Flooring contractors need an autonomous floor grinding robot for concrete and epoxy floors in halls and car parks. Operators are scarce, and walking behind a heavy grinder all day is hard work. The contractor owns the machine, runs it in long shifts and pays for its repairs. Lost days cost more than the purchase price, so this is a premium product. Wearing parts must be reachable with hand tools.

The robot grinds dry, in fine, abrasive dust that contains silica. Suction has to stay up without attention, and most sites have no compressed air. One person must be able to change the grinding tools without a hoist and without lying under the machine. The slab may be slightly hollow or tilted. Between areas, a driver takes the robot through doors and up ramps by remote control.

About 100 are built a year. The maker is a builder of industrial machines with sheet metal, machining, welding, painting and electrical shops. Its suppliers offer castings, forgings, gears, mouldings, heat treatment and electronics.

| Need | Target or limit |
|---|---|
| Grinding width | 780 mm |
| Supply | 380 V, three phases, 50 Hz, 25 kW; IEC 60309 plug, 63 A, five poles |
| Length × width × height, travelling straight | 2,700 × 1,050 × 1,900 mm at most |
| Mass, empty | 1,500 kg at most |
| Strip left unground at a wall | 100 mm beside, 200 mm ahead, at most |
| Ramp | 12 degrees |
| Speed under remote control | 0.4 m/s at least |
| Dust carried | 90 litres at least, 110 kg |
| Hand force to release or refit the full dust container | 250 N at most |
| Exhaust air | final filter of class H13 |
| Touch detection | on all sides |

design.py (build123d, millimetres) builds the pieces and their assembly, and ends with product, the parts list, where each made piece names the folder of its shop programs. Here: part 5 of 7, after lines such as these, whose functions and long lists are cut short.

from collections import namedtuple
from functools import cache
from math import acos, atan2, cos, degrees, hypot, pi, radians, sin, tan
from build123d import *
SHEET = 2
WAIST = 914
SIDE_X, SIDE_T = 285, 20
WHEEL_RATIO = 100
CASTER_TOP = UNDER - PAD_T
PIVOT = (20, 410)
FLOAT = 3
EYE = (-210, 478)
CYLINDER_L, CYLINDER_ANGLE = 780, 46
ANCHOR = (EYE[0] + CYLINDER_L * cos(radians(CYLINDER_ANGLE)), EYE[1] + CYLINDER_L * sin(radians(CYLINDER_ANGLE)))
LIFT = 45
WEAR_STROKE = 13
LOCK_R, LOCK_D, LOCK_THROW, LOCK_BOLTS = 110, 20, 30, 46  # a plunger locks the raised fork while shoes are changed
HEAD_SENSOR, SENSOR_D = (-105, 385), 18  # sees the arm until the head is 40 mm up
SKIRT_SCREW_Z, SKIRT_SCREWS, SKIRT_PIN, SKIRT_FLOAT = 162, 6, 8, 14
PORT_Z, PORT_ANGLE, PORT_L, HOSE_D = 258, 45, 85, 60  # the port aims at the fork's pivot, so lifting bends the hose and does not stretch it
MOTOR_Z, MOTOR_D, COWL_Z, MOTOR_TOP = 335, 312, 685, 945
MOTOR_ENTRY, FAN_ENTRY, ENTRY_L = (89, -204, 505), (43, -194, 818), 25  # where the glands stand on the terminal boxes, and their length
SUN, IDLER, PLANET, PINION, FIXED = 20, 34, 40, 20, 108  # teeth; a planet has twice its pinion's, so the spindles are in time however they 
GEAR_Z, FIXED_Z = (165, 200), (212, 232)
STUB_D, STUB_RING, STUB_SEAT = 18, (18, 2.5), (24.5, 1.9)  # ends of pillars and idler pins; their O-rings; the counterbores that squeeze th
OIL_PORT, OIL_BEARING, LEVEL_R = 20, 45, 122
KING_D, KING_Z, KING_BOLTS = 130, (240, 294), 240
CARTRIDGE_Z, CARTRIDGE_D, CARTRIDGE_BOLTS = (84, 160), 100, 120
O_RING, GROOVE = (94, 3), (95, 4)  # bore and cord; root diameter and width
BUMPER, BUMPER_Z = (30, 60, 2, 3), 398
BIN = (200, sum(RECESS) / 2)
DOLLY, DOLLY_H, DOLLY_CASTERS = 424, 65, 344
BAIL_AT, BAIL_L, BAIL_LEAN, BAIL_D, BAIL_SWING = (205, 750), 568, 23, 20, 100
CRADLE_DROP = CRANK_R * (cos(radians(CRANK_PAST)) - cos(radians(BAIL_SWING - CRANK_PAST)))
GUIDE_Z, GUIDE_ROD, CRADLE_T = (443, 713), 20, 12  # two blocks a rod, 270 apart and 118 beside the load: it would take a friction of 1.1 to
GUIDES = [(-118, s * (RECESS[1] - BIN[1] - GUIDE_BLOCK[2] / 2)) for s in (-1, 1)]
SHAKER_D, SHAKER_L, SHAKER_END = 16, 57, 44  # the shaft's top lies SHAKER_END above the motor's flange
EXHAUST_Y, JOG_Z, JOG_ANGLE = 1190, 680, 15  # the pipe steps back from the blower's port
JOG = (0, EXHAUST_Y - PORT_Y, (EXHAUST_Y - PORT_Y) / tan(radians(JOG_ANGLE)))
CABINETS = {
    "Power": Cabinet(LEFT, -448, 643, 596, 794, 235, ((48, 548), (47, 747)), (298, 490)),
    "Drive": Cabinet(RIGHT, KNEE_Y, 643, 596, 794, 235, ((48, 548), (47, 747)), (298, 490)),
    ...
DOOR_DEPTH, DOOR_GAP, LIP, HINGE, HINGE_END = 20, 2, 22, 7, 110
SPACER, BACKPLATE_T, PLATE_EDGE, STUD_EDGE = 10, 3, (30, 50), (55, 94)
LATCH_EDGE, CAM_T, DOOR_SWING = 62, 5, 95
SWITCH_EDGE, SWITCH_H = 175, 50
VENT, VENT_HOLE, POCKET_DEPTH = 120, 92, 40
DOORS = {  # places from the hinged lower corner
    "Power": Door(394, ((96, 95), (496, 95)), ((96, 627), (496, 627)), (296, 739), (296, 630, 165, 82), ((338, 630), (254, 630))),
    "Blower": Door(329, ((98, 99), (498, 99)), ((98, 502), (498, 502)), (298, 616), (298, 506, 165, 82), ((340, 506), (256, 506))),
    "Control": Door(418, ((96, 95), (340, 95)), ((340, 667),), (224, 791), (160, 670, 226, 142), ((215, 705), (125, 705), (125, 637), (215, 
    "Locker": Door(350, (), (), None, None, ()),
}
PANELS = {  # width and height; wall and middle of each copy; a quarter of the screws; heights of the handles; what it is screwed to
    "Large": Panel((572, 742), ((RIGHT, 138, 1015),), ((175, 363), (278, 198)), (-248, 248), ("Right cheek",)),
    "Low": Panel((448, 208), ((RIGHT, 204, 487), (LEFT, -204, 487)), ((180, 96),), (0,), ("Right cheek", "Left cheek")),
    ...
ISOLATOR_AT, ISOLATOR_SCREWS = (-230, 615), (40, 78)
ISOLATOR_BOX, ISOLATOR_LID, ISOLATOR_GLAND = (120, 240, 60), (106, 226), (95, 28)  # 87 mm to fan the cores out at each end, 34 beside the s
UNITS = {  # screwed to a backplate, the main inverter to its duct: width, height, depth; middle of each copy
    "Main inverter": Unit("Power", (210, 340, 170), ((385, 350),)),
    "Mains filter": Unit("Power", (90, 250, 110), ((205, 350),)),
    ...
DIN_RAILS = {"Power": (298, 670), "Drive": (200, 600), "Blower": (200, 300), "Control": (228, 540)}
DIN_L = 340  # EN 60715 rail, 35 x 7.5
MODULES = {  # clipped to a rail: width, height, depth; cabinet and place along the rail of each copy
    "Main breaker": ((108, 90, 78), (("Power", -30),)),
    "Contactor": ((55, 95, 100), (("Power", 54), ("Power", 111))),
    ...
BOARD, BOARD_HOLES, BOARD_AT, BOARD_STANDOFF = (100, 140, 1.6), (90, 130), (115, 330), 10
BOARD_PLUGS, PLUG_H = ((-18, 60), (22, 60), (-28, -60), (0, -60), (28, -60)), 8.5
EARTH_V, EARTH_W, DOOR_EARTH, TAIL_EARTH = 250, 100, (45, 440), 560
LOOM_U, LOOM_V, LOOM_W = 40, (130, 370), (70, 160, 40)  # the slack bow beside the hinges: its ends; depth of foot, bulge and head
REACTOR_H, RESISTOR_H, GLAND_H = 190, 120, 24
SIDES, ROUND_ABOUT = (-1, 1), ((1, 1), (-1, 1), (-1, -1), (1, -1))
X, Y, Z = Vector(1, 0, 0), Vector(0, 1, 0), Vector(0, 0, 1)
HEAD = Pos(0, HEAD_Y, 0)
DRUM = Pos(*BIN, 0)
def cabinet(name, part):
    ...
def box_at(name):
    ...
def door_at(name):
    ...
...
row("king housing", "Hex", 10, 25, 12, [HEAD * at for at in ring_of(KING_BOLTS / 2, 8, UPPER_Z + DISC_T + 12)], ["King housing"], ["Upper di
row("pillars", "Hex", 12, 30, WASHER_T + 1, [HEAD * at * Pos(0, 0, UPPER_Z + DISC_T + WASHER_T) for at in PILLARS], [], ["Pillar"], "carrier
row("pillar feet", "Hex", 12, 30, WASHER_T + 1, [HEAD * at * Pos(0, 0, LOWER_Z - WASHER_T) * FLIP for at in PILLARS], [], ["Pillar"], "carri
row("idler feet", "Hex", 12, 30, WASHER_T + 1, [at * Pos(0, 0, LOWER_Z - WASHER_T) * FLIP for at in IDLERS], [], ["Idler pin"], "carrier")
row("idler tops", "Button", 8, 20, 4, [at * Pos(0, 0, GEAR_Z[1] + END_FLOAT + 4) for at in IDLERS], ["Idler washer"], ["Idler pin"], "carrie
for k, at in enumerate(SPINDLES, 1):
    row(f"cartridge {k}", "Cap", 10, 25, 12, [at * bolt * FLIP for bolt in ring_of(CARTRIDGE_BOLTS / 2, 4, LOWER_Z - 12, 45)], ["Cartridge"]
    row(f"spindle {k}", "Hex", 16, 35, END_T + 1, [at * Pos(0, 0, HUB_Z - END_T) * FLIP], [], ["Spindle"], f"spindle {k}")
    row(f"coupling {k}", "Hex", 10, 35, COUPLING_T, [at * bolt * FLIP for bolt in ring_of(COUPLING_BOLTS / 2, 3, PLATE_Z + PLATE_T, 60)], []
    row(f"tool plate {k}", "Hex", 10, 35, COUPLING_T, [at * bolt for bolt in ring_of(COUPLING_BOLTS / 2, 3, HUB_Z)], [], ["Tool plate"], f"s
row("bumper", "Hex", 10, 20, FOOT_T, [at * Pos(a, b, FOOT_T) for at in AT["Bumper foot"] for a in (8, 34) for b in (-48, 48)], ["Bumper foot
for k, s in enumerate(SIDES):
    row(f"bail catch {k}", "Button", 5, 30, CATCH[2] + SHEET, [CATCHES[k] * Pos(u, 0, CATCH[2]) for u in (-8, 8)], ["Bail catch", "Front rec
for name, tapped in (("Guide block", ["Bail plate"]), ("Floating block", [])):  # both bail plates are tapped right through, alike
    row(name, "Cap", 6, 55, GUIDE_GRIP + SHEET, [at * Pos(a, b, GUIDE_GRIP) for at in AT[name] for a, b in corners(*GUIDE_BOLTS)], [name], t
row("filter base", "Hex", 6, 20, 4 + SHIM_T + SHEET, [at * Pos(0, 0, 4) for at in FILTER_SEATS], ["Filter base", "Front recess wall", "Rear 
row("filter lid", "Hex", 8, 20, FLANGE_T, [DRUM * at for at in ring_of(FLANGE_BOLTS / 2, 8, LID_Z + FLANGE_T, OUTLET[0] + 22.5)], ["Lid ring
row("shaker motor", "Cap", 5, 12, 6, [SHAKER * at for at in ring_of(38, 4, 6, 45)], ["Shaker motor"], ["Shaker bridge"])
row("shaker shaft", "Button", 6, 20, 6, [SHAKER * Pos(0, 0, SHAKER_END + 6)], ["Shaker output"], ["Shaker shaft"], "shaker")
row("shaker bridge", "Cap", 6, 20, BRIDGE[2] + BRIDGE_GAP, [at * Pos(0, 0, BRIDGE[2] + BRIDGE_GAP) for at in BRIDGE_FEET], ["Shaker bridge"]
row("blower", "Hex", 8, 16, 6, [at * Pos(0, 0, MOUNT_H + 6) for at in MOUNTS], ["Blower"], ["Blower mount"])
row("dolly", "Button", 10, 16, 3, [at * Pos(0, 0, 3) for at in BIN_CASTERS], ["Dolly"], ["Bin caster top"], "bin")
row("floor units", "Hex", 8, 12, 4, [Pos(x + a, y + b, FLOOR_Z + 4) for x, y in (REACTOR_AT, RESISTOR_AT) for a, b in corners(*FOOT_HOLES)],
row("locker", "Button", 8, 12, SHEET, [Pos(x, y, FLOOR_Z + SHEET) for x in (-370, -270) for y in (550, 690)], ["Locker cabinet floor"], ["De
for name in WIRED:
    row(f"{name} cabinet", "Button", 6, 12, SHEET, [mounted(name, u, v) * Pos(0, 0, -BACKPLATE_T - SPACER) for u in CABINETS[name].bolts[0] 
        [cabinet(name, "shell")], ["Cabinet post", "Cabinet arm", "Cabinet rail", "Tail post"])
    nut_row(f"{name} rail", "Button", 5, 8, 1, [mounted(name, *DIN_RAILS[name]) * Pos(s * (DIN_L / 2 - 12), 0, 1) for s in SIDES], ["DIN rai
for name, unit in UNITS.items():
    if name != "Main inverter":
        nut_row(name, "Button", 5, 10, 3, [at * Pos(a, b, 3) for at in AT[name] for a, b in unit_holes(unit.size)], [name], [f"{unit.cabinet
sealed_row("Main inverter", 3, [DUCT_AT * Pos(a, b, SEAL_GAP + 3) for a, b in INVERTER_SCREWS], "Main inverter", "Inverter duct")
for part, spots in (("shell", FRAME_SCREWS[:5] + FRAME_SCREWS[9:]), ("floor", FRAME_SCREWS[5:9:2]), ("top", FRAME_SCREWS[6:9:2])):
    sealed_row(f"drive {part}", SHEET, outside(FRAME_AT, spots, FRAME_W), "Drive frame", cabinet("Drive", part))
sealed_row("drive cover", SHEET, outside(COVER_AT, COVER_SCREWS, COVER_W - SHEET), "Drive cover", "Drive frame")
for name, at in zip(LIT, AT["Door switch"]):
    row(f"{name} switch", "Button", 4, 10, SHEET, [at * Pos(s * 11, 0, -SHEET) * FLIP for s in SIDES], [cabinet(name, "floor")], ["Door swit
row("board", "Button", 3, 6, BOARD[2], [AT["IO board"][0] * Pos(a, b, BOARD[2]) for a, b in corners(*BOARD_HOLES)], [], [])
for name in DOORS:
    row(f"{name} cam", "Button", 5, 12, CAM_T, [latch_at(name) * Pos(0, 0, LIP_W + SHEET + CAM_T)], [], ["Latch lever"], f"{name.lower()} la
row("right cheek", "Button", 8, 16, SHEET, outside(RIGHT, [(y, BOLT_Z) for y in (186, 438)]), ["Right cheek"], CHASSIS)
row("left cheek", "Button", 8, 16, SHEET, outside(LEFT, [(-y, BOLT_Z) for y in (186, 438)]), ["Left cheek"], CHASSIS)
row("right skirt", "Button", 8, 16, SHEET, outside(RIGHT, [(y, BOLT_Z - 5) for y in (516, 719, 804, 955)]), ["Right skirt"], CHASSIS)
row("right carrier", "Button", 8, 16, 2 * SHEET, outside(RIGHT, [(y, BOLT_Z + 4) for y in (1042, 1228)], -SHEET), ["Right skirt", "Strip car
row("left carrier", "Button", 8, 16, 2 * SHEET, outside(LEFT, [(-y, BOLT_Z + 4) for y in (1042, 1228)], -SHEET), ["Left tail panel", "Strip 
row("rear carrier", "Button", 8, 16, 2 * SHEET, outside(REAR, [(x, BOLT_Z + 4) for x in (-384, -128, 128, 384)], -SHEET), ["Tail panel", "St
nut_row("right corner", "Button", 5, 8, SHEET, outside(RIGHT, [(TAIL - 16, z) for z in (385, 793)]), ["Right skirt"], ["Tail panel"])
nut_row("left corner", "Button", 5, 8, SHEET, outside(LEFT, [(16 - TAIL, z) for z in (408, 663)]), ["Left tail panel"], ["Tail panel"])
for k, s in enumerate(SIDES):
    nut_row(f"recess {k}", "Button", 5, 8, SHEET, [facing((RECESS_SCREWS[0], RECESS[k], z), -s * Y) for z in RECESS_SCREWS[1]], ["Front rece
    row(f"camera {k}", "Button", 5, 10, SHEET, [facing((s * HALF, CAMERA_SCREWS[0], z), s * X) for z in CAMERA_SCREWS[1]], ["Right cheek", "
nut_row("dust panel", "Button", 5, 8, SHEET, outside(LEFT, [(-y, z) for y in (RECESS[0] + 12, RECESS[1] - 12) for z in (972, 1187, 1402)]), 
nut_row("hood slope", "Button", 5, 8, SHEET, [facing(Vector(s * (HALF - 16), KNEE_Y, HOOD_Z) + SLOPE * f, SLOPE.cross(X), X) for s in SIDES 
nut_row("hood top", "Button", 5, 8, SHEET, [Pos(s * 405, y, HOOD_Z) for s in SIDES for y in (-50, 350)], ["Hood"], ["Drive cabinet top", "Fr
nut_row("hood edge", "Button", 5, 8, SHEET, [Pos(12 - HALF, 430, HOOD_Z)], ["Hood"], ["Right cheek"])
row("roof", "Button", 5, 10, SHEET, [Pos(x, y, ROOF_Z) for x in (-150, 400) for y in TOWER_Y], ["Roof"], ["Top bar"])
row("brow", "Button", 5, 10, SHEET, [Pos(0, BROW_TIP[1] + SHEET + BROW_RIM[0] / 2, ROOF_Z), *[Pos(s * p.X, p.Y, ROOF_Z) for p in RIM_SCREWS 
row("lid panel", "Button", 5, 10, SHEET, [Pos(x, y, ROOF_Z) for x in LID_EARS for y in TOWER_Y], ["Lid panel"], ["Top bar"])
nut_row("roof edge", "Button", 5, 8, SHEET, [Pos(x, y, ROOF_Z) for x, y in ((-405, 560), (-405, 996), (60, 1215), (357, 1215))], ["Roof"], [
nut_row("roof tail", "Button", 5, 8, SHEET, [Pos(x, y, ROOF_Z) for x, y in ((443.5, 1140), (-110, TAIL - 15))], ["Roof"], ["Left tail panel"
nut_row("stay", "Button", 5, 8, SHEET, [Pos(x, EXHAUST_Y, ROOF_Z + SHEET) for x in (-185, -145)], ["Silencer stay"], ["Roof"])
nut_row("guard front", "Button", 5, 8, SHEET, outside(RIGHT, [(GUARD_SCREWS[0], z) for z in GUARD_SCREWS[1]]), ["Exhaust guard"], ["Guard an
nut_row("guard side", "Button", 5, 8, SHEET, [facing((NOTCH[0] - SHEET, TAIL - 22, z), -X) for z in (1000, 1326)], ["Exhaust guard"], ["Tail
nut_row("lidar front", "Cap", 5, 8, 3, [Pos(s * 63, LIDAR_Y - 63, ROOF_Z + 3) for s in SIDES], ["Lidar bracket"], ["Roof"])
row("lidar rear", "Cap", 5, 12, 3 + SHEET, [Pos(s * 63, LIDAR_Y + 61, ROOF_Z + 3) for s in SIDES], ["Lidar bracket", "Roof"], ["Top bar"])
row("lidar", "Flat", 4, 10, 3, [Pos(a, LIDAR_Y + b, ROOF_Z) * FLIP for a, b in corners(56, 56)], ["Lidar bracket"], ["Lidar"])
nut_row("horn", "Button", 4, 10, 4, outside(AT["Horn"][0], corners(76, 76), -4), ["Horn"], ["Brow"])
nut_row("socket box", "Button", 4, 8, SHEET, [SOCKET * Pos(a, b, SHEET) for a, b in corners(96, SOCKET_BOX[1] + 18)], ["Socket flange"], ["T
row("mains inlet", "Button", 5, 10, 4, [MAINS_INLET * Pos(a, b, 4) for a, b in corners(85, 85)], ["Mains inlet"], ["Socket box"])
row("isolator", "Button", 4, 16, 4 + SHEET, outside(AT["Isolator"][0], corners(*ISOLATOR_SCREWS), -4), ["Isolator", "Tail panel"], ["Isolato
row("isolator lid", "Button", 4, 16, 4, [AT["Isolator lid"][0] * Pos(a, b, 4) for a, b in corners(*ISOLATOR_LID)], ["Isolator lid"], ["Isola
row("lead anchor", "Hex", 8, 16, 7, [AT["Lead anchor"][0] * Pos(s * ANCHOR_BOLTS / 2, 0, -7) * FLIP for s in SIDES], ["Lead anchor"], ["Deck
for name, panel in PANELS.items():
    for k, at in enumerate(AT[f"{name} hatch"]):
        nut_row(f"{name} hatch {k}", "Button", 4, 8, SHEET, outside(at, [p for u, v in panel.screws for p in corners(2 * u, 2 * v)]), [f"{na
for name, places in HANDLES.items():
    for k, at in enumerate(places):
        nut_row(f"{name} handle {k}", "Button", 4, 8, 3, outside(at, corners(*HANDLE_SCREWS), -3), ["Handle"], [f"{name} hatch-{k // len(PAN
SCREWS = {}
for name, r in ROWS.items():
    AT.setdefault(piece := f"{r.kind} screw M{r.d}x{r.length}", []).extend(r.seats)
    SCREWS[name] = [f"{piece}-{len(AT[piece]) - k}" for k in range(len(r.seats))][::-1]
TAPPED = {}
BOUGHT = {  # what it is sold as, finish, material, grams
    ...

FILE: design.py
    "Safety relay": ("programmable two-channel safety relay 24 V with safety-edge inputs, two-axis speed monitor, override and delayed outputs", "#e0c020 plastic", "PA6", 320),
    "Router": ("Wi-Fi and 4G router 24 V 45 W with a switch that gives power over Ethernet, 30 W", "#38383c paint", "aluminium", 450),
    "Terminal block": ("fused terminal strip with earth terminals", "#8c8c8a plastic", "PA6", 220),
    "Line reactor": ("line reactor 400 V 50 A in an IP54 steel case with glands", "#55555a paint", "steel", 14000),
    "Braking resistor": ("braking resistor 32 ohm 1 kW, IP65, with touch guard, terminal box, thermostat and thermal fuse", "#b4b4b8 paint", "aluminium", 4600),
}

STANDARD = {
    "Pin nut": "ISO7040 M12", "Plate nut": "ISO7040 M6", "King dowel": "ISO2338 8x30", "Stub seal": f"ORING {STUB_RING[0]}x{STUB_RING[1]}", "Cartridge seal": f"ORING {O_RING[0]}x{O_RING[1]}",
    "Bail stop": "ISO2338 12x35", "Crank dowel": "ISO2338 12x30", "Shoe magnet": "MAGNET 20x12", "Board standoff": "STANDOFF M3x10", "Clinch nut M4": "CLINCH M4", "Clinch nut M5": "CLINCH M5",
    **{f"{r.kind} screw M{r.d}x{r.length}": f"{KINDS[r.kind]} M{r.d}x{r.length}" for r in ROWS.values()},
}


def thread(male, d, start, end, pitch=None):
    return {"male": male, "d": d, "pitch": pitch or PITCH[d], "from": list(start), "to": list(end)}


OWN_THREADS = {
    "Bail screw": [thread(True, 10, (0, 0, 0), (0, 0, -16))], "Skirt screw": [thread(True, 6, (0, 0, 0), (0, 0, -9))], "Blower mount": [thread(True, 8, (0, 0, 0), (0, 0, -9))],
    "Damper case": [thread(True, 8, (0, 0, 0), (0, 0, -12))], "Damper rod": [thread(True, 8, (0, 0, 0), (0, 0, CRADLE_T - 1))], "Breather plug": [thread(True, 16, (0, 0, 0), (0, 0, -12))],
    "Head sensor": [thread(True, SENSOR_D, (0, 0, 0), (0, 0, -SIDE_T - 2))], "Plate spacer": [thread(True, 6, (0, 0, -BACKPLATE_T), (0, 0, 11))],
    **{name: [thread(True, 22, (0, 0, 0), (0, 0, 14), 1)] for name in ("Stop button", "Reset button", "Start button", "Selector")},
    "Contact block": [thread(False, 22, (0, 0, 0), (0, 0, 14), 1)], "Fan gland": [thread(True, 20, (0, 0, 0), (0, 0, -8))], "Oil plug": [thread(True, OIL_PORT, (0, 0, 0), (0, 0, -14))],
}


def bought_piece(name):
    entry = dict(zip(("bought", "finish", "material", "grams"), BOUGHT[name]))
    threads = OWN_THREADS.get(name, []) + [thread(False, d, at.position, (at * Pos(0, 0, -depth)).position) for d, at, depth, drilled in TAPPED.get(name, ())]
    return entry | ({"threads": threads} if threads else {})


def run(name, count, k):
    """The k-th set of so many copies."""
    return (name, *range(count * (k - 1) + 1, count * k + 1))


def fitted(name, door):
    """The copies of a fitting that lie on this door."""
    local = [door_at(door).inverse() * at for at in AT[name]]
    return (name, *[k for k, at in enumerate(local, 1) if 0 < at.position.X < door_size(door)[0] and 0 < at.position.Y < door_size(door)[1] and -1 < at.position.Z < 50])


def toward(at, way=Z):
    return [round(v, 4) + 0.0 for v in (at * Pos(way)).position - at.position]


def point(at):
    return [round(v, 3) for v in at.position]


# ================================================================ what moves as one
HANDS = {"right": 1, "left": 2}
FOUR = (1, 2, 3, 4)
POCKETS = {"Power": "Button pocket-1", "Blower": "Button pocket-2", "Control": "Control pocket-1"}
POCKET_ENDS = {"Power": ("Button pocket end", 1, 2), "Blower": ("Button pocket end", 3, 4), "Control": "Control pocket end"}
KNOBS = ("Stop button", "Reset button", "Start button", "Selector")
BODIES = {
    "frame": ["Deck"],
    **{f"{side} wheel": [*[(name, k) for name in ("Axle", "Wheel hub", "Tyre", "Hub cap", "Axle spacer", "Reducer output", "Long key", "Hub key", "End plate")], run("Bearing 6208 inner", 2, k)] for side, k in HANDS.items()},
    **{f"{side} servo": [("Servo rotor", k), ("Reducer input", k)] for side, k in HANDS.items()},
    **{f"{side} swivel": [("Caster fork", k)] for side, k in HANDS.items()},
    **{f"{side} caster": [("Caster wheel", k)] for side, k in HANDS.items()},
    "fork": ["Fork arm", "Fork tube", "Fork lug", ("Pivot bush", *FOUR), "Eye pin", ("Heavy washer", 3), "Cable clamp"],
    "cylinder": ["Cylinder case"], "ram": ["Cylinder rod"], "lock": ["Lock pin"],
    "gimbal": ["Gimbal ring", ("Pivot pin", 3, 4, 5, 6), "Stop dowel"],
    "head": ["Head plate", "Motor plate", "Roll bracket", ("Pivot bush", 5, 6), "Shroud", "Shroud flange", "Skirt ring", "Skirt screw", "Head spigot", ("Hose cuff", 1), "Filler cap", "Motor stator", "Motor cowl", "Fan gland",
             "King hub", "King seal", "Bearing 61926 inner", "King spacer", "King collar", "King dowel", "Fixed gear"],
    "skirt": ["Skirt", "Floor lip", "Lip band"],
    "rotor": ["Motor rotor", "Sun gear", "Motor key", ("End plate", 7)],
    "carrier": ["King housing", "Bearing 61926 outer", "Lower disc", "Upper disc", "Carrier drum", "Carrier gasket", "Oil plug", "Stub seal", "Pillar", ("Heavy washer", *range(5, 25)), "Idler pin", "Bearing 6205 inner", "Idler washer",
                "Cartridge", ("Bearing 6208 outer", *range(5, 13)), "Lip seal", "Cartridge seal", "Breather plug"],
    **{f"idler {k}": [("Idler gear", k), run("Bearing 6205 outer", 2, k)] for k in FOUR},
    **{f"spindle {k}": [*[(name, k) for name in ("Spindle", "Spindle gear", "Drive hub", "Spindle spacer", "Disc coupling", "Tool plate")], run("Bearing 6208 inner", 2, k + 2), ("Key", k, k + 4), ("End plate", k + 2),
                        run("Coupling bush", 6, k), run("Diamond shoe", 3, k), run("Shoe magnet", 3, k)] for k in FOUR},
    "bail": ["Bail tube", "Bail crank", "Crank dowel", "Bail screw"],
    "cradle": ["Cradle", "Cradle rod", "Damper rod"],
    "bin": ["Dolly", "Bin shell", "Bin rim", "Bin ear", "Bin handle", "Dolly handle", "Bin caster top"],
    **{f"bin swivel {k}": [("Bin caster fork", k)] for k in FOUR}, **{f"bin wheel {k}": [("Bin caster wheel", k)] for k in FOUR},
    "shaker": ["Shaker output", "Shaker shaft", "Shaker key", "Shaker wing", "Shaker disc"],
    **{f"{name.lower()} door": [f"{name} door", *([POCKETS[name], POCKET_ENDS[name], f"{name} door seal"] if name in LIT else []), *[fitted(part, name) for part in ("Hinge socket", "Latch case", "Vent", "Outlet vent", "Light bar", "Contact block", "Door magnet", "Door buffer", "Earth stud", *KNOBS)]] for name in DOORS},
    **{f"{name.lower()} latch": [("Latch lever", k), ("Latch cam", k)] for k, name in enumerate(DOORS, 1)},
}


# ================================================================ joins
def joined(kind, first, *others):
    """Joins each copy of the others to the first piece: in turn, if that has several copies."""
    hosts, pairs = copies(first), []
    for other in others:
        guests = copies(other)
        count = max(len(hosts), len(guests)) if guests else 0
        pairs += [[guests[k * len(guests) // count], hosts[k * len(hosts) // count], kind] for k in range(count)]
    return pairs


JOINS = [
    ("weld", "Deck", "Right rail", "Left front rail", "Left tail rail", "Cross member", "Tail member", "Spine", "Strut bearer", "Deck bearer", "Lock plate", "Side plate", "Front post", "Cabinet post", "Strut", "Tower post", "Tail post", "Bail plate",
     "Front recess wall", "Rear recess wall", "Recess back", ("Earth stud", 9, 10, 11, 12)),
    ("weld", "Right rail", "Cross member", "Tail member"), ("weld", "Left front rail", ("Cross member", 1, 2)), ("weld", "Left tail rail", "Cross member-3", "Tail member"),
    ("weld", "Tail member", "Caster pad"), ("weld", "Spine", ("Cross member", 2, 3)), ("weld", "Cross member-1", "Lock plate", "Side plate", "Strut bearer", "Deck bearer"), ("weld", "Cross member-2", "Deck bearer"),
    ("weld", "Front post", "Cabinet arm", "Tie bar-2"), ("weld", "Cabinet post", "Tie bar-1", "Tie bar-3"), ("weld", "Tie bar-1", "Strut", "Anchor lug"), ("weld", "Strut", "Anchor lug"),
    ("weld", "Tower post", "Top bar-1", "Front filter bar"), ("weld", "Tail post", "Top bar-2", "Rear filter bar"), ("weld", "Cabinet rail", "Tower post-1"),
    ("weld", "Cabinet rail-2", "Top bar-2"), ("weld", "Rail stay", "Cabinet rail-1", "Tail post-1"), ("weld", "Bail plate-1", "Front filter bar", "Front recess wall"), ("weld", "Bail plate-2", "Rear filter bar", "Rear recess wall"),
    ("weld", "Front recess wall", "Tower post-2", "Damper seat-1", "Bin guide-1", "Recess back"), ("weld", "Rear recess wall", "Tail post", "Damper seat-2", "Bin guide-2", "Recess back"),
    ("press", "Bail plate", "Bail stop"), ("press", "Lock plate", "Fork rest"),
    ("weld", "Fork tube", "Fork arm", "Fork lug"), ("press", "Fork arm", ("Pivot bush", 1, 2), ("Pivot bush", 3, 4)), ("press", "Gimbal ring", "Stop dowel"),
    ("weld", "Head plate", "Motor plate", "Roll bracket"), ("snap", "Head plate", "Filler cap"), ("weld", "Shroud", "Shroud flange", "Skirt ring", "Head spigot"), ("press", "Roll bracket", ("Pivot bush", 5, 6)),
    ("clamp", "Floor lip", "Lip band"), ("press", "King hub", "King dowel", "King seal", "Bearing 61926 inner"), ("press", "King housing", "Bearing 61926 outer"),
    ("press", "Skirt", "Floor lip"),  # it is the band that squeezes the lip onto the skirt
    ("press", "Axle", ("Bearing 6208 inner", *FOUR)), ("press", "Spindle", ("Bearing 6208 inner", *range(5, 13))), ("press", "Cartridge", "Lip seal", "Cartridge seal"), ("press", "Idler gear", "Bearing 6205 outer"),
    ("glue", "Tool plate", "Shoe magnet"), ("magnet", "Shoe magnet", "Diamond shoe"),
    ("weld", "Bumper side", "Bumper corner", "Bumper support"), ("weld", "Bumper corner", "Bumper front"), ("weld", "Bumper support", "Bumper foot"), ("press", "Bumper side", "Bumper plug"), ("press", "Bumper support", "Support plug"),
    ("glue", "Front crash strip", "Bumper side", "Bumper corner", "Bumper front"), ("glue", "Strip carrier", "Rear crash strip"),
    ("snap", "Bumper side", ("Ranger", 1, 2)), ("snap", "Bumper front", "Ranger-3"), ("snap", "Right skirt", "Ranger-4"), ("snap", "Left tail panel", "Ranger-5"),
    ("weld", "Bin shell", "Dolly", "Bin rim", "Bin ear", "Bin handle"), ("weld", "Cradle", "Cradle rod"), ("weld", "Dolly", "Dolly handle"), ("weld", "Bail tube", "Bail crank"), ("press", "Bail crank", "Crank dowel"),
    ("weld", "Filter shell", "Filter base", "Tube sheet", "Inlet elbow", "Inlet baffle"), ("weld", "Tube sheet", "Filter collar"), ("glue", "Filter cartridge", "Filter gasket"), ("glue", "Filter base", "Bin gasket"), ("weld", "Lid shell", "Lid ring", "Lid top", "Hose spigot"),
    ("weld", "Hose spigot", "Filter neck"), ("clamp", "Filter neck", "Safety filter"), ("weld", "Shaker shaft", "Shaker wing"),
    ("clamp", "Head spigot", "Hose cuff-1"), ("clamp", "Hose spigot", "Hose cuff-2"), ("clamp", "Inlet elbow", "Hose cuff-3"), ("clamp", "Blower", ("Hose cuff", 4, 5)), ("clamp", "Exhaust pipe", "Hose cuff-5", "Silencer"), ("weld", "Silencer", "Silencer stay"),
    ("weld", "Brow", "Brow rim"), ("weld", "Blower cabinet shell", "Guard angle"), ("weld", "Lidar bracket", "Lidar cap"), ("weld", "Hood", "Plinth"), ("weld", "Socket box", "Socket flange", "Socket lid"), ("snap", "Tail panel", "Whip antenna"), ("snap", "Roof", "Puck antenna"), ("snap", "Lid panel", "Roof plug"),
    *[("weld", cabinet(name, "shell"), cabinet(name, "top"), cabinet(name, "floor"), *([fitted("Hinge pin", name)] if name in DOORS else [])) for name in CABINETS],
    *[("weld", cabinet(name, "shell"), ("Earth stud", k), run("Plate spacer", 4, k)) for k, name in enumerate(WIRED, 1)], ("glue", cabinet("Drive", "shell"), "Cabinet seal"), ("glue", "Drive frame", "Cover seal"),
    ("weld", cabinet("Power", "shell"), "Inverter duct", "Duct side"), ("weld", "Inverter duct", "Duct side"), ("glue", "Inverter duct", "Inverter seal"),
    *[("weld", host, POCKET_ENDS[name]) for name in LIT for host in (POCKETS[name], f"{name} door")],
    *[("weld", host, ("Earth stud", k)) for host, k in (("Tail panel", 8), ("Socket lid", 13), ("Drive cover", 14), ("Right cheek", 15))], *[("glue", f"{name} door", f"{name} door seal") for name in LIT],
    *[("weld", f"{name} door", fitted("Hinge socket", name), fitted("Earth stud", name), *([POCKETS[name]] if name in LIT else [])) for name in DOORS],
    *[("snap", f"{name} door", *[fitted(part, name) for part in ("Latch case", "Vent", "Outlet vent", "Light bar")]) for name in DOORS],
    *[("clamp" if name == "End bracket" else "snap", ("DIN rail", list(DIN_RAILS).index(box) + 1), (name, k)) for name, (size, places) in MODULES.items() for k, (box, u) in enumerate(places, 1)],
    *[("glue", f"{name} door", fitted("Door magnet", name), fitted("Door buffer", name)) for name in DOORS],
    ("press", "Control backplate", "Board standoff"), *[("press", host, *nuts) for host, nuts in NUTS.items()],
    *[("snap", cabinet(name, "floor"), f"{name} cable frame") for name in WIRED], ("snap", "Control cabinet shell", "Aerial cable frame"), ("snap", "Tail panel", "Cable bush"), ("snap", "Deck", "Deck bush"),
]


# ================================================================ joints
def hinge(name, on, moves, at, axis, **more):
    return {"name": name, "type": "hinge", "on": on, "moves": moves, "at": point(at), "axis": toward(Location(), axis) if isinstance(axis, Vector) else axis, **more}


def slide(name, on, moves, at, axis, **more):
    return hinge(name, on, moves, at, axis, **more) | {"type": "slide"}


RAISED = Pos(0, *PIVOT) * Rot(-LIFT, 0, 0) * Pos(0, EYE[0] - PIVOT[0], EYE[1] - PIVOT[1])
STROKE = round(CYLINDER_L - (RAISED.position - Vector(0, *ANCHOR)).length, 1)
WALK = SUN / PLANET * PINION / FIXED
JOINTS = [
    *[hinge(f"{side} wheel", "frame", f"{side} wheel", REDUCERS[k - 1], X) for side, k in HANDS.items()],
    *[hinge(f"{side} servo", "frame", f"{side} servo", SERVOS[k - 1], Z) for side, k in HANDS.items()],
    *[hinge(f"{side} swivel", "frame", f"{side} swivel", CASTERS[k - 1] * Pos(0, 0, CASTER_TOP - 20), Z) for side, k in HANDS.items()],
    *[hinge(f"{side} caster", f"{side} swivel", f"{side} caster", AT["Caster wheel"][k - 1], X) for side, k in HANDS.items()],
    hinge("cylinder swing", "frame", "cylinder", CYLINDER, X),  # the stroke swings it by less than 3 degrees
    slide("cylinder", "cylinder", "ram", CYLINDER * Pos(0, 0, 500), toward(CYLINDER, -Z), range=[-WEAR_STROKE, STROKE]),
    hinge("lift", "frame", "fork", Pos(0, *PIVOT), -X),
    slide("lift lock", "frame", "lock", LOCK, X, range=[0, LOCK_THROW], after={"cylinder": STROKE}, holds_by=["Lock pin-1", "Lock case-1"]),
    # The head floats with the slab as it grinds; on a flat floor it can tilt only when lifted
    hinge("head pitch", "fork", "gimbal", GIMBAL, X, range=[-FLOAT, FLOAT], after={"cylinder": 30}, holds_by="load"),
    hinge("head roll", "gimbal", "head", GIMBAL, Y, range=[-FLOAT, FLOAT], after={"cylinder": 30}, holds_by="load"),
    slide("skirt", "head", "skirt", HEAD * Pos(0, 0, SKIRT_SCREW_Z), Z, range=[0, SKIRT_FLOAT], holds_by="load"),  # the floor carries it
    hinge("grinding motor", "head", "rotor", HEAD * Pos(0, 0, MOTOR_Z + 40), Z),
    hinge("carrier", "head", "carrier", HEAD * Pos(0, 0, sum(KING_Z) / 2), Z),
    *[hinge(f"idler {k}", "carrier", f"idler {k}", IDLERS[k - 1] * Pos(0, 0, sum(GEAR_Z) / 2), Z) for k in FOUR],
    *[hinge(f"spindle {k}", "carrier", f"spindle {k}", SPINDLES[k - 1] * Pos(0, 0, sum(CARTRIDGE_Z) / 2), Z) for k in FOUR],
    hinge("bail", "frame", "bail", Pos(BAIL_AT[0], BIN[1], BAIL_AT[1]), -Y, range=[0, BAIL_SWING], holds_by="hand"),  # shut it lies past centre, open it hangs on two magnetic catches
    # Two dampers let a full bin down in three seconds, so it does not throw the bail.
    slide("cradle", "frame", "cradle", DRUM * Pos(*GUIDES[0], sum(GUIDE_Z) / 2), Z, range=[-round(CRADLE_DROP, 1), 0.5]),
    # The bin only rests on the cradle: from bail 95 on it stands on the floor, and the cradle sinks 7 mm clear of its ears
    slide("bin", "cradle", "bin", DRUM * Pos(0, 0, CRADLE_Z), X, range=[0, DOLLY + 60], after={"bail": BAIL_SWING}, comes_out=True, lifts_off=True),
    *[hinge(f"bin swivel {k}", "bin", f"bin swivel {k}", BIN_CASTERS[k - 1] * Pos(0, 0, -9), Z) for k in FOUR],
    *[hinge(f"bin wheel {k}", f"bin swivel {k}", f"bin wheel {k}", AT["Bin caster wheel"][k - 1], Y) for k in FOUR],
    hinge("shaker", "frame", "shaker", SHAKER * Pos(0, 0, SHAKER_END / 2), -Z),
    # Once the covers are on, they keep the doors on their pins.
    *[hinge(f"{name.lower()} door", "frame", f"{name.lower()} door", door_at(name) * Pos(HINGE, HINGE_END, HINGE), toward(door_at(name), Y), range=[0, DOOR_SWING], after={f"{name.lower()} latch": 90}) for name in DOORS],
    *[hinge(f"{name.lower()} latch", f"{name.lower()} door", f"{name.lower()} latch", latch_at(name), toward(latch_at(name), -Z), range=[0, 90], holds_by=[f"Latch lever-{k}", f"Latch case-{k}"]) for k, name in enumerate(DOORS, 1)],
]
COUPLES = [
    *[{"follows": f"{side} servo", "drive": f"{side} wheel", "ratio": WHEEL_RATIO, "between": [f"Reducer input-{k}", f"Reducer output-{k}"], "unit": True} for side, k in HANDS.items()],
    *[{"follows": f"idler {k}", "drive": "grinding motor", "ratio": -SUN / IDLER / (1 + WALK), "between": [f"Idler gear-{k}", "Sun gear-1"], "planet": True} for k in FOUR],
    *[{"follows": f"spindle {k}", "drive": f"idler {k}", "ratio": -IDLER / PLANET, "between": [f"Spindle gear-{k}", f"Idler gear-{k}"]} for k in FOUR],
    {"follows": "carrier", "drive": "spindle 1", "ratio": PINION / FIXED, "between": ["Fixed gear-1", "Spindle-1"], "planet": True},
]


# ================================================================ order of assembly
def put(way, travel, *names):
    """One step: the copies come from that side."""
    return [{"put": copies(*names), "from": toward(Location(), way) if isinstance(way, Vector) else way, "travel": travel}] if copies(*names) else []


def each(way, travel, *names):
    return [step for copy in copies(*names) for step in put(way, travel, copy)]


def axial(travel, *names):
    """Each copy comes along its own axis; those that come the same way go in together."""
    ways = {}
    for copy in copies(*names):
        ways.setdefault(tuple(toward(place_of(copy), Z if travel > 0 else -Z)), []).append(copy)
    return [step for way, found in ways.items() for step in put(list(way), abs(travel), *found)]


def screws(*rows):
    return [step for name in rows for step in axial(ROWS[name].length + 2, *SCREWS[name])]


def moved(path, *names):
    return [{"put": copies(*names), "path": [list(move) if isinstance(move, list) else toward(Location(), move) for move in path]}]


def tucked(travel, *names, then=()):
    """Each copy by itself: brought in from the side, then along its own axis."""
    return [step for copy in copies(*names) for step in moved([toward(place_of(copy), Z * travel), *then], copy)]


def group(name, first, *steps):
    """Built aside on its first pieces."""
    return [{"group": name, "steps": [{"put": copies(*first)}, *[step for some in steps for step in some]]}]


def bearing(size, k):
    return (f"Bearing {size} inner", k), (f"Bearing {size} outer", k)


def wheel_drive(side, k):
    out = X * SIDES[k - 1]
    key = toward(AXLES[k - 1], X)
    return [
        *group(f"{side} axle", [("Axle housing", k)], put(out, 22, *bearing(6208, 2 * k)), put(-out, 70, ("Axle spacer", k)), put(-out, 22, *bearing(6208, 2 * k - 1)), put(-out, 140, ("Axle", k)), put(key, 10, ("Long key", k))),
        *put(out, 130, f"@{side} axle"), *put(-out, 105, ("Reducer case", k), ("Reducer output", k), ("Reducer input", k)), *screws(f"{side} housing"),
        *put(Z, 40, ("Servo stator", k), ("Servo rotor", k)), *tucked(160, *SCREWS[f"{side} servo"], then=[-Y * 200]),
        *put(key, 10, ("Hub key", k)), *put(out, 58, ("Wheel hub", k)), *put(out, 5, ("End plate", k)), *screws(f"{side} hub"), *put(out, 60, ("Tyre", k)), *put(out, 30, ("Hub cap", k)), *screws(f"{side} tyre"),
        *put(-Z, 20, ("Caster plate", k), ("Caster fork", k), ("Caster wheel", k)), *tucked(22, *SCREWS[f"{side} caster"]),
    ]


def gear_train(k):
    key = toward(SPINDLES[k - 1], X)
    return [
        *group(f"idler {k}", [("Idler gear", k)], put(-Z, 18, *bearing(6205, 2 * k - 1)), put(Z, 18, *bearing(6205, 2 * k))), *put(Z, 40, f"@idler {k}"),
        *group(f"cartridge {k}", [("Cartridge", k)], put(-Z, 45, *bearing(6208, 2 * k + 3)), put(Z, 50, ("Spindle spacer", k)), put(Z, 22, *bearing(6208, 2 * k + 4)), put(-Z, 22, ("Lip seal", k)),
               [{"put": copies(("Cartridge seal", k)), "in_place": "opened"}]), *put(-Z, 55, f"@cartridge {k}"), *screws(f"cartridge {k}"),
        *group(f"spindle {k}", [("Spindle", k)], put(key, 10, ("Key", k + 4)), put(-Z, 155, ("Spindle gear", k))), *put(Z, 190, f"@spindle {k}"),
        *put(key, 10, ("Key", k)), *put(-Z, 48, ("Drive hub", k)), *put(-Z, 5, ("End plate", k + 2)), *screws(f"spindle {k}"),
    ]


def tool(k):
    return [
        *group(f"tool {k}", [("Tool plate", k)], put(Z, 14, run("Shoe magnet", 3, k)), put(Z, 10, ("Disc coupling", k), run("Coupling bush", 6, k)), screws(f"tool plate {k}")),
        *put(-Z, 20, f"@tool {k}"), *screws(f"coupling {k}"), *put(-Z, 12, run("Diamond shoe", 3, k)),
    ]


def cabinet_steps(name):
    out = toward(box_at(name), -Z)
    steps = group(f"{name} cabinet", [cabinet(name, "shell")], put(Z, 30, cabinet(name, "top")), put(-Z, 30, cabinet(name, "floor")), put(out, 20, fitted("Hinge pin", name)) if name in DOORS else [],
                  put(-Z, 12, f"{name} cable frame") + put(out, 240, run("Plate spacer", 4, WIRED.index(name) + 1)) + tucked(20, ("Earth stud", WIRED.index(name) + 1), then=[toward(box_at(name), 40 * X), toward(box_at(name), -140 * Z)]) if name in WIRED else [],
                  axial(-12, "Aerial cable frame") if name == "Control" else [], put(Y, 10, "Guard angle") if name == "Blower" else [],
                  group("duct", ["Inverter duct"], put(out, 80, "Duct side")) + put(out, 240, "@duct") if name == "Power" else [])
    if name not in WIRED:
        return steps + put(out, 260, f"@{name} cabinet") + tucked(45, *SCREWS["locker"], then=[-X * 200])
    k = WIRED.index(name) + 1
    units = [unit for unit in UNITS if UNITS[unit].cabinet == name and unit != "Main inverter"]
    modules = [moved([toward(box_at(name), X * (SIDES[n - 1] * (DIN_L / 2 + 5) - u)), toward(box_at(name), -140 * Z)], (module, n)) if module == "End bracket" else put(out, 10, (module, n))
               for module, (size, places) in MODULES.items() for n, (box, u) in enumerate(places, 1) if box == name]
    board = [put(toward(box_at(name)), 12, "Board standoff"), put(out, 10, "IO board"), screws("board")] if name == "Control" else []
    inverter = put(out, 170, "Inverter seal") + put(out, 240, "Main inverter") + screws("Main inverter") if name == "Power" else []
    lid = [*put(out, 10, "Cabinet seal"), *put(out, 10, "Drive frame"), *screws("drive shell", "drive floor", "drive top"), *put(out, 10, "Cover seal"),
           *group("drive cover", ["Drive cover"], put(X, 15, ("Earth stud", 14))), *put(out, 20, "@drive cover"), *screws("drive cover")]
    return [
        *steps, *put(out, 260, f"@{name} cabinet"), *screws(f"{name} cabinet"),
        *group(f"{name} backplate", [f"{name} backplate"], put(out, 10, ("DIN rail", k)), screws(f"{name} rail"), put(out, 20, *units), screws(*units), *modules, *board),
        *put(out, 240, f"@{name} backplate"), *put(out, 14, run("Plate nut", 4, k)), *inverter,
        *(moved([Z * 25, toward(box_at(name), -60 * Z)], ("Door switch", LIT.index(name) + 1)) + screws(f"{name} switch") if name in LIT else lid),
    ]


def door_steps(name):
    k, at = list(DOORS).index(name) + 1, door_at(name)
    out, inward = toward(at, -Z), toward(at)
    panel = [group(f"{name} pocket", [POCKETS[name]], put(inward, 45, POCKET_ENDS[name])), put(inward, 20, f"@{name} pocket"), put(inward, 20, fitted("Door magnet", name)), put(inward, 25, f"{name} door seal"), put(out, 35, *[fitted(part, name) for part in ("Vent", "Outlet vent", "Light bar")]),
             put(out, 60, *[fitted(knob, name) for knob in KNOBS]), put(inward, 48, fitted("Contact block", name))] if name in LIT else []
    return [
        *group(f"{name} door", [f"{name} door"], put(inward, 25, fitted("Hinge socket", name), fitted("Earth stud", name), fitted("Door buffer", name)), *panel, put(out, 30, ("Latch case", k), ("Latch lever", k)), put(inward, 6, ("Latch cam", k)), screws(f"{name} cam")),
        *moved([toward(at, 14 * Y), toward(at, -16 * X), toward(at, -120 * Z)], f"@{name} door"),
    ]

def hatch_steps(name):
    steps, count = [], len(PANELS[name].handles)
    first = sum(len(HANDLES[other]) for other in list(HANDLES)[: list(HANDLES).index(name)])
    for k, at in enumerate(AT[f"{name} hatch"]):
        grips = range(k * count, (k + 1) * count)
        steps += group(f"{name} hatch {k}", [(f"{name} hatch", k + 1)], put(toward(at, -Z), 20, ("Handle", *[first + n + 1 for n in grips])), screws(*[f"{name} handle {n}" for n in grips]))
        steps += put(toward(at, -Z), 25, f"@{name} hatch {k}") + screws(f"{name} hatch {k}")
    return steps


def with_nuts(steps):
    """A sheet takes its clinch nuts before it is fitted."""
    for step in steps:
        if "group" in step:
            yield step | {"steps": list(with_nuts(step["steps"]))}
        elif (host := step["put"][0]) not in NUTS:
            yield step
        elif len(step) == 1:
            yield from (step, *axial(3, *NUTS[host]))
        else:
            yield from (*group(f"{host} with nuts", [host], axial(3, *NUTS[host])), step | {"put": [f"@{host} with nuts"]})


ORDER = [
    # the welded frame
    [{"put": ["Deck-1"]}], each(-Z, 60, "Right rail", "Left front rail", "Left tail rail", "Cross member", "Tail member", "Spine", "Strut bearer", "Deck bearer", "Caster pad"), put(-Y, 240, "Lock plate", "Side plate"),
    put(Z, 30, "Front post", "Cabinet post", "Tower post", "Tail post"), put(-Y, 30, "Cabinet arm"), put(-Y, 50, "Tie bar", "Front filter bar"), put(Y, 50, "Rear filter bar", "Rail stay"), put(-Y, 80, "Strut"), put(-Y, 80, "Anchor lug"),
    put(-X, 50, "Cabinet rail"), put(Z, 30, "Top bar"), put(-Y, 50, "Bail plate-1"), put(Y, 50, "Bail plate-2"),
    put(Y, 40, "Front recess wall"), put(-Y, 40, "Rear recess wall"), put(X, 500, "Recess back"), put(X, 400, "Damper seat"), put(X, 180, "Bin guide"), put(Z, 20, ("Earth stud", 9, 10, 11, 12), "Deck bush"),
    # wheels
    *[wheel_drive(side, k) for side, k in HANDS.items()], put(-Z, 10, "Earthing strap"), put(-Z, 55, "Lead anchor"), screws("strap", "lead anchor"),
    put(-X, 55, "Fork rest"), put(-X, 25, "Lock case", "Lock pin"), screws("lift lock"),
    # grinding head and lift
    group("head", ["Lower disc"], put(Z, 10, "Carrier gasket-1"), put(Z, 10, ("Stub seal", *range(1, 13))), put(Z, 20, "Pillar"), put(Z, 130, "Carrier drum"), put(Z, 15, "Idler pin"), put(-Z, 5, ("Heavy washer", *range(13, 25))), screws("idler feet", "pillar feet"),
          put(-Z, 16, "Oil plug"),
          *[gear_train(k) for k in FOUR], put(Z, 45, "Idler washer"), screws("idler tops"), put(Z, 20, "Carrier gasket-2"), put(Z, 16, ("Stub seal", *range(13, 21))),
          group("lid", ["King hub"], put(-Z, 80, "King seal"),
                group("king bearing", ["King housing"], put(Z, 30, *bearing(61926, 2)), put(-Z, 35, "King spacer"), put(-Z, 26, *bearing(61926, 1))), put(-Z, 70, "@king bearing"),
                put(-Z, 10, "King collar"), put(-Z, 25, "Upper disc"), screws("king housing"), put(-Z, 18, "King dowel"), put(-Z, 20, "Fixed gear"), screws("fixed gear")),
          put(Z, 60, "@lid"), put(Z, 5, ("Heavy washer", *range(5, 13))), screws("pillars"), put(Z, 15, "Breather plug"),
          group("housing", ["Head plate"], put(Z, 10, "Motor plate"), put(Z, 10, "Roll bracket"), axial(-30, ("Pivot bush", 5, 6)), put(Z, 20, "Filler cap"),
                group("shroud", ["Shroud"], put(Z, 12, "Shroud flange"), put(-Z, 80, "Skirt ring"), put(Y, 10, "Head spigot")), put(-Z, 10, "@shroud"), screws("shroud")),
          put(Z, 230, "@housing"), screws("king hub"), put(-Z, 210, "Skirt"), axial(15, "Skirt screw"), put(-Z, 40, "Floor lip"), put(-Z, 40, "Lip band"), axial(40, "Hose cuff-1"),
          put(Z, 60, "Gimbal ring"),
          group("motor", ["Motor stator", "Motor rotor"], put(Z, 80, "Motor cowl"), screws("cowl"), put(X, 10, "Fan gland", "Motor key"), put(-Z, 175, "Sun gear"), put(-Z, 5, "End plate-7"), screws("sun")),
          put(Z, 290, "@motor"), [step | {"aside": {"Gimbal ring-1": [0, 0, 15]}} for screw in SCREWS["motor"] for step in moved([Z * 37, toward(place_of(screw), X * 200)], screw)],
          axial(55, ("Stop dowel", 3, 4)), axial(45, ("Pivot pin", 5, 6)), screws("roll pin 0", "roll pin 1"), *[tool(k) for k in FOUR],
          group("fork", ["Fork tube"], put(-X, 10, "Fork arm-1"), put(X, 10, "Fork arm-2"), put(Z, 60, "Fork lug"), axial(-30, ("Pivot bush", *FOUR)), put(X, 10, "Cable clamp"), screws("cable clamp")),
          put(Z, 120, "@fork"), axial(55, ("Stop dowel", 1, 2)), axial(45, ("Pivot pin", 3, 4)), screws("right pitch pin", "left pitch pin")),
    put(-Y, 600, "Cylinder case", "Cylinder rod"), put(-X, 120, "Anchor pin"),
    put(-Y, 300, "@head"), axial(140, ("Pivot pin", 1, 2)), axial(160, *SCREWS["right fork pin"], *SCREWS["left fork pin"]), axial(-20, ("Heavy washer", 1, 2)), axial(20, "Pin nut"),
    put(-X, 76, "Eye pin"), put(X, 5, ("Heavy washer", 3, 4)), screws("eye pin", "anchor pin"), put(-X, 30, "Head sensor"),
    # dust unit
    axial(20, "Guide block", "Floating block"), axial(70, *SCREWS["Guide block"], *SCREWS["Floating block"]),
    *[put(Z, 15, ("Damper case", k), ("Damper rod", k)) for k in (1, 2)], group("cradle", ["Cradle"], put(-Z, 20, "Cradle rod")), put(Z, 1200, "@cradle"),
    put(Z, 12, "Blower mount"), put(-X, 450, "Blower"), screws("blower"), put(Z, 40, ("Hose cuff", 4, 5)),
    group("filter", ["Filter base"], put(Z, 10, "Filter shell"), put(toward(INLET_AT, -X), 30, "Inlet baffle"), put(Z, 10, "Tube sheet"), put(Z, 10, "Filter collar"), put(toward(INLET_AT, X), 15, "Inlet elbow"), put(-Z, 5, "Bin gasket"),
          group("filter cartridge", ["Filter cartridge"], put(-Z, 445, "Filter gasket-1"), put(Z, 10, "Filter gasket-2")), put(Z, 460, "@filter cartridge"),
          group("filter lid", ["Lid ring"], put(Z, 10, "Lid shell"), axial(240, "Hose spigot"), put(-Z, 80, "Filter neck"), put(Z, 10, "Lid top"), put(-Z, 30, "Safety filter"), put(Z, 10, "Shaker disc"), put(Z, 10, "Bridge spacer"),
                group("shaker drive", ["Shaker bridge"], put(Z, 10, "Shaker motor", "Shaker output"), screws("shaker motor"),
                      group("shaker", ["Shaker shaft"], put(X, 10, "Shaker wing-1"), put(-X, 10, "Shaker wing-2"), put(X, 8, "Shaker key")), put(-Z, 55, "@shaker"), screws("shaker shaft")),
                put(Z, 15, "@shaker drive"), screws("shaker bridge")),
          put(Z, 440, "@filter lid"), screws("filter lid"), axial(40, ("Hose cuff", 2, 3))),
    put(Z, 700, "@filter"), put(Z, 40, "Filter shim"), screws("filter base"),
    group("bin", ["Dolly"], put(Z, 70, "Bin shell"), put(Z, 35, "Bin rim"), put(-Y, 50, "Bin ear-1"), put(Y, 50, "Bin ear-2"), put(X, 30, "Bin handle", "Dolly handle"), *[put(-Z, 10, *[(f"Bin caster {part}", k) for part in ("top", "fork", "wheel")]) for k in FOUR], screws("dolly")),
    put(X, 500, "@bin"),
    group("bail", ["Bail tube"], put(-Y, 20, "Bail crank-1"), put(Y, 20, "Bail crank-2"), put(Y, 15, "Crank dowel-1"), put(-Y, 15, "Crank dowel-2")),
    put(X, 320, "@bail"), tucked(-37, "Bail stop", then=[X * 130]), tucked(45, "Bail screw", then=[X * 130]), put(X, 100, "Bail catch"), screws("bail catch 0", "bail catch 1"),
    # electrical equipment, bumper, covers and doors
    put(Z, 20, "Line reactor", "Braking resistor"), screws("floor units"),
    group("bumper", ["Bumper front"], put(Z, 70, "Bumper corner"), put(Z, 70, "Bumper side"), put(-Z, 10, "Bumper support"), put(-Z, 10, "Bumper foot"), axial(-16, "Bumper plug", "Support plug"), axial(-35, ("Ranger", 1, 2, 3)), put(-Z, 10, "Front crash strip")),
    moved([Z * 2, -Y * 400], "@bumper"), screws("bumper"),
    *[cabinet_steps(name) for name in ("Power", "Drive", "Locker", "Blower", "Control")], *[door_steps(name) for name in ("Locker", "Blower", "Power", "Control")],
    group("tail panel", ["Tail panel"], put(-Y, 15, ("Earth stud", 8)), put(Y, 45, "Isolator"), put(-Y, 45, "Isolator box"), screws("isolator"), put(-Y, 10, "Isolator lid"), screws("isolator lid")), put(Y, 70, "@tail panel"), put(Y, 14, "Cable bush"), put(-X, 270, "Right skirt"), put(X, 40, "Left tail panel"),
    group("right cheek", ["Right cheek"], put(X, 15, ("Earth stud", 15))), put(-X, 40, "@right cheek"), put(X, 40, "Left cheek"), put(X, 20, "Dust panel"),
    group("rear bumper", ["Strip carrier"], put(Y, 280, "Rear crash strip")), put(Y, 280, "@rear bumper"),
    screws("right cheek", "left cheek", "right skirt", "right carrier", "left carrier", "rear carrier", "right corner", "left corner", "recess 0", "recess 1", "dust panel"),
    moved([X * 40, Z * 400], "Right camera"), moved([-X * 40, Z * 400], "Left camera"), screws("camera 0", "camera 1"), axial(-35, ("Ranger", 4, 5)),
    moved([Z * (WAIST - JOG_Z - JOG[2]), Vector(JOG), Z * 150], "Exhaust pipe"), moved([-X * 3, Y * 200], "Exhaust guard"), screws("guard front", "guard side"),
    group("socket", ["Socket flange"], put(Y, 10, "Socket box"), put(Y, 10, "Socket lid"), put(-Y, 140, ("Earth stud", 13))), put(Y, 10, "@socket"), screws("socket box"), put(-X, 35, "Mains inlet"), screws("mains inlet"),
    put(Y, 15, "Whip antenna"), *[hatch_steps(name) for name in PANELS],
    group("hood", ["Hood"], put(Z, 10, "Plinth")), put(Z, 40, "@hood"), screws("hood slope", "hood top", "hood edge"),
    group("roof", ["Roof"], group("brow", ["Brow"], put(Z, 10, "Brow rim")), put(-Z, 10, "@brow"), screws("brow"), put(-Y, 35, "Horn"), screws("horn"), put(Z, 15, "Puck antenna"),
          group("lidar", ["Lidar bracket"], put(Z, 10, "Lidar cap"), put(-Y, 120, "Lidar", "Lidar window"), screws("lidar")), put(Z, 10, "@lidar"), screws("lidar front")),
    put(Z, 160, "@roof"), screws("roof", "roof edge", "roof tail", "lidar rear"), group("silencer", ["Silencer"], put(X, 20, "Silencer stay")), put(Z, 45, "@silencer"), screws("stay"),
    group("lid panel", ["Lid panel"], put(X, 20, ("Handle", len(AT["Handle"]))), screws("Lid handle 0"), put(Z, 15, "Roof plug")), put(Z, 160, "@lid panel"), screws("lid panel"),
]


# ================================================================ cables and hoses
def route(start, way, end):
    """Corners of a run. In way, "x120" moves along x to 120, a bare "x" to the end's x, commas join moves into a slant, and "@fork" changes the body."""
    corners, body = [(way.split()[0][1:] if way[0] == "@" else "frame", Vector(start))], "frame"
    for word in way.split():
        if word[0] == "@":
            body = word[1:]
            continue
        here = list(corners[-1][1])
        for move in word.split(","):
            k = "xyz".index(move[0])
            here[k] = float(move[1:]) if move[1:] else tuple(end)[k]
        corners.append((body, Vector(here)))
    return corners + [(body, Vector(end))] * ((corners[-1][1] - Vector(end)).length > 0.01)


def laid(d, corners, finish="black rubber"):
    """Rounds each corner to a little over three diameters; one that has no body only aims a slack bow."""
    points = [p for body, p in corners]
    ways = [(b - a).normalized() for a, b in zip(points, points[1:])]
    through = [(corners[0][0], points[0], ways[0])]
    for (body, p), a, b in zip(corners[1:], ways, ways[1:]):
        back = 3.1 * d * tan(radians(a.get_angle(b)) / 2)
        through += [(body, p - a * back, a), (body, p + b * back, b)] if body else []
    through.append((corners[-1][0], points[-1], ways[-1]))
    through = [stop for stop, after in zip(through, through[1:]) if (after[1] - stop[1]).length > 1] + through[-1:]
    return {"d": d, "finish": finish, "through": [[body, [round(v, 1) for v in p], [round(v, 3) + 0.0 for v in way]] for body, p, way in through]}


def cable(d, start, way, end, finish="black rubber"):
    return laid(d, route(start, way, end), finish)


def port(name, k=1, along=0, out=None, top=False):
    """A terminal under (or on top of) a unit in a cabinet."""
    width, height, depth = UNITS[name].size if name in UNITS else MODULES[name][0]
    half = height / 2 - 18 * (name in UNITS)
    return spot(name, k, along, half if top else -half, out or (depth / 2 if name in UNITS else 20))


def spot(name, k, x, y, z):
    return (AT[name][k - 1] * Pos(x, y, z)).position


def board_plug(k):
    return spot("IO board", 1, *BOARD_PLUGS[k - 1], BOARD[2] + PLUG_H)


def ranger_side(k, side):
    """The bumper's rangers are wired inside its tubes, out of the head's way."""
    return spot("Ranger", k, 11 * side, 0, BUMPER[0] / 2)


def slack_bow(name, u):
    """Up beside the hinges from the cabinet to its door, 20 mm longer than the open door needs."""
    (low, high), (foot, bulge, head) = LOOM_V, LOOM_W
    return [("frame", (u, low - 40, foot)), ("frame", (u, low, foot)), (None, (u, (low + high) / 2, bulge)), (f"{name.lower()} door", (u, high, head))]


def earth_leads(name):
    """From the terminal strip to the cabinet's stud, and on to that of its door or cover."""
    at, door = box_at(name), f"{name.lower()} door"
    u, v, w = (at.inverse() * Pos(port("Terminal block", WIRED.index(name) + 1, 34, 30, top=True))).position
    bond = [("frame", p) for p in ((u, v, w), (u, v + 30, w), (10, v + 30, w), (10, v + 30, EARTH_W), (10, EARTH_V + 3, EARTH_W))]
    strap = [("frame", (10, EARTH_V - 3, EARTH_W)), ("frame", (10, LOOM_V[0] - 40, EARTH_W))]
    if name in LIT:
        strap += [*slack_bow(name, LOOM_U - 8), (door, (DOOR_EARTH[0] + DOOR_GAP, DOOR_EARTH[1] + DOOR_GAP - 3, 10))]
    else:
        u, v, w = (at.inverse() * AT["Earth stud"][13]).position
        strap += [("frame", p) for p in ((u, LOOM_V[0] - 40, EARTH_W), (u, LOOM_V[0] - 40, w + 8), (u, v - 3, w + 8))]
    return [laid(d, [(body, (at * Pos(*p)).position) for body, p in lead], EARTH) for d, lead in ((7, bond), (4, strap))]


def door_loom(name):
    """From the cabinet's terminals past the hinges to the buttons, and on to the light bar and the fans."""
    fit, at, body = DOORS[name], door_at(name), f"{name.lower()} door"
    knobs, fans = [(u, v, POCKET_DEPTH + SHEET + 44) for u, v in fit.buttons], [(u + 36, v + 39, 28) for u, v in fit.fans]
    (a, b, c), (u, v, w) = (at.inverse() * Pos(port("Terminal block", WIRED.index(name) + 1, 0, 26, top=True))).position, knobs[0]
    under, edge, light = fit.pocket[1] - fit.pocket[3] / 2 - 60, door_size(name)[0] - 40, (*fit.light, 14)
    feed = [("frame", p) for p in ((a, b, c), (a, b + 50, c), (LOOM_U, b + 50, 150), (LOOM_U, LOOM_V[0] - 40, 150))] + slack_bow(name, LOOM_U)
    feed += [(body, p) for p in ((LOOM_U, under, LOOM_W[2]), (u, under, LOOM_W[2]), (u, under, 122), (u, v - 10, 122), (u, v - 10, w))]

    def link(p, q, *way):
        out = max(p[2], q[2]) + 14
        return [(body, corner) for corner in ((p[0] + 5, *p[1:]), (p[0] + 5, p[1], out), *[(*spot, out) for spot in way], (q[0] - 5, q[1], out), (q[0] - 5, *q[1:]))]

    links = [*[link(p, q) for p, q in zip(knobs, [*knobs[1:], light])], link(light, fans[1], (edge, light[1]), (edge, fans[1][1])), link(fans[0], (fans[1][0] - 20, *fans[1][1:]))]
    return [laid(d, [(on, (at * Pos(*p)).position) for on, p in lead]) for d, lead in ((7, feed), *[(4, lead) for lead in links])]


def switch_lead(name, k):
    """From the door's switch up the side wall to the cabinet's terminals."""
    at, side = box_at(name), CABINETS[name].width - 12
    u, v, w = (at.inverse() * Pos(spot("Door switch", k, 0, 0, SWITCH_H))).position
    a, b, c = (at.inverse() * Pos(port("Terminal block", WIRED.index(name) + 1, 14, 22 if name == "Power" else 8, top=True))).position
    way = [(u, v, w), (u, v + 26, w), (u, v + 26, w + 26), (side, v + 26, w + 26), (side, v + 26, c), (side, b + 72, c), (a, b + 72, c), (a, b, c)]
    return laid(4, [("frame", (at * Pos(*p)).position) for p in way])


HOSE, EARTH, PHASES = "#3a3a3a rubber", "#8fb820 plastic", (22, 34, 46)
HEAD_GLAND, FAN_GLAND = spot("Motor stator", 1, *MOTOR_ENTRY) + X * ENTRY_L, spot("Fan gland", 1, 0, 0, ENTRY_L)
T_POWER, T_DRIVE, T_BLOWER, T_CONTROL = [("Terminal block", k) for k in FOUR]
# Rails. Mains 380 V 45 A: inlet, isolator, 50 A breaker, two contactors in series, reactor, filter; 5 x 10 mm2, earth in every cable.
#   After the filter: main inverter (38 A) to the grinding motor and its thermistors, 4 x 10 mm2 shielded; 16 A fuses to the blower inverter (9 A) and
#   the starter of the motor's fan. Ahead of the contactors: phase monitor, 6 A fuses to the control supply and 16 A fuses to the traction supply.
#   The earth core runs on to the terminal strip, and at 10 mm2 to the cabinets, the deck, the tail panel and the socket box. Wired doors, the drive
#   cabinet's cover and its cheek have studs and straps. Reactor, resistor and isolator are in closed cases; the other covers are next to no bare mains part.
# 48 V 100 A (150 A for 5 s) from the traction supply, 2 x 25 mm2 to three 40 A fuses, 2 x 6 mm2 from each to a servo driver (30 A, 75 A peak).
#   One hybrid cable each takes phases, encoder and brake to the wheel motors, and motor, brake, potentiometer and end switches to the lift cylinder.
# 24 V 20 A from the control supply, fused at the terminal strips: computer, router, door fans, head sensor, safety relay and I/O board.
#   The router feeds the lidar and the cameras (16 W) through their Ethernet cables. The board switches the shaker, the horn and the light bars
#   and reads the buttons; the five rangers share one RS-485 line. The shaker runs when the blower's current shows a caked filter;
#   its park switch, on a lead of its own, keeps it turning until the ports are shut.
# Stops: both stop buttons, both crash strips, the supply lead's anchor and the three door switches open the safety relay. The drives brake, their torque goes off and the brakes close;
#   the contactors drop 3 s later, when the main inverter has stopped the tools. The head sensor keeps that inverter's torque off while the head is up.
#   The safety relay watches both wheels' speed and direction, and allows 0.1 m/s at most while the tilt sensor's contacts are open. By itself the robot runs straight ahead at 0.1 m/s while lidar, cameras and rangers see 0.5 m free.
#   Nearer than that it runs at 0.05 m/s, and in every turn each wheel at 0.015 m/s (0.049 at the tail's corner): it then stops in 3.3 mm (40 ms, 1 m/s2),
#   and a strip switches after 2 mm and gives 4 more. The socket box, casters and antennas stand out behind the rear strip, and the flanks have none,
#   so it never backs by itself, and turns only when the 1.5 m circle about its axle is seen free. Backing and the full 0.47 m/s are for a driver's
#   hold-to-run remote. The traction supply stays on after a stop: the rear selector, held over, lets it creep off a pressed strip; levers free the wheel brakes.
# Air: the main inverter's heat sink stands outside its cabinet and sheds 470 of its 550 W under the hood. In each wired door the two lower fans blow
#   filtered air in (32 m3/h against the upper filters, by which it leaves): 8 K rise at the 150 W that stay in the power cabinet.
#   Doors have seals and cables pass membranes; the drive cabinet has a sealed cover of its own and loses 100 W (13 K; 220 W on a ramp) through 1.4 m2 of free wall.
# The two suction hoses stand among the cables, and the ties that hold both to the frame every 300 mm are not drawn
CABLES = [
    # suction
    cable(HOSE_D, spot("Hose cuff", 1, 0, 0, 20), "@head @frame y110,z479 y300,z545 x,y,z810 z", spot("Hose cuff", 3, 0, 0, 20), HOSE),
    cable(HOSE_D, spot("Hose cuff", 2, 0, 0, 20), "x-160,y965.5 x-140,y1223,z1360 x,y,z800 z", spot("Hose cuff", 4, 0, 0, 20), HOSE),
    # mains
    cable(20, spot("Mains inlet", 1, 0, 0, -30), f"x392 y1180 x200,z690 x20,y,z{ISOLATOR_AT[1] + ISOLATOR_GLAND[0]} x z", spot("Isolator", 1, 0, 29.5, SHEET + ISOLATOR_GLAND[1])),
    cable(20, spot("Isolator", 1, 0, -29.5, SHEET + ISOLATOR_GLAND[1]), f"z{ISOLATOR_AT[1] - ISOLATOR_GLAND[0]} x-62 y900 y700,z515 y445 x260 y310,z530 z1190 y z", port("Main breaker", 1, 0, 25)),
    *[cable(8, port("Main breaker", 1, -30, out, True), "z1395 y z", port("Contactor", 1, 0, out, True)) for out in PHASES],
    *[cable(8, port("Contactor", 1, 0, out), "z1230 y z", port("Contactor", 2, 0, out)) for out in PHASES],
    cable(16, port("Contactor", 2, 0, 35, True), "z1415 y-70 z590 x,y10 y z", spot("Line reactor", 1, 0, -50, REACTOR_H + GLAND_H)),
    cable(16, spot("Line reactor", 1, 0, 10, REACTOR_H + GLAND_H), "z560 x,y,z650 z", port("Mains filter", 1, 0, 65)),
    cable(16, port("Mains filter", 1, -20, 75, True), "z1200 y z", port("Main inverter", 1, 40, 75, True)),
    cable(6, port("Main breaker", 1, 0, 50, True), "z1395 x300,y150 y30 x,y z", port("Phase monitor", 1, 0, 56, True)),
    cable(12, port("Main breaker", 1, 35, 10, True), "z1400 y z", port("Branch fuses", 1, 9, 10, True)),
    cable(12, port("Mains filter", 1, 20, 45, True), "z1150 y z", port("Branch fuses", 1, -30, 45, True)),
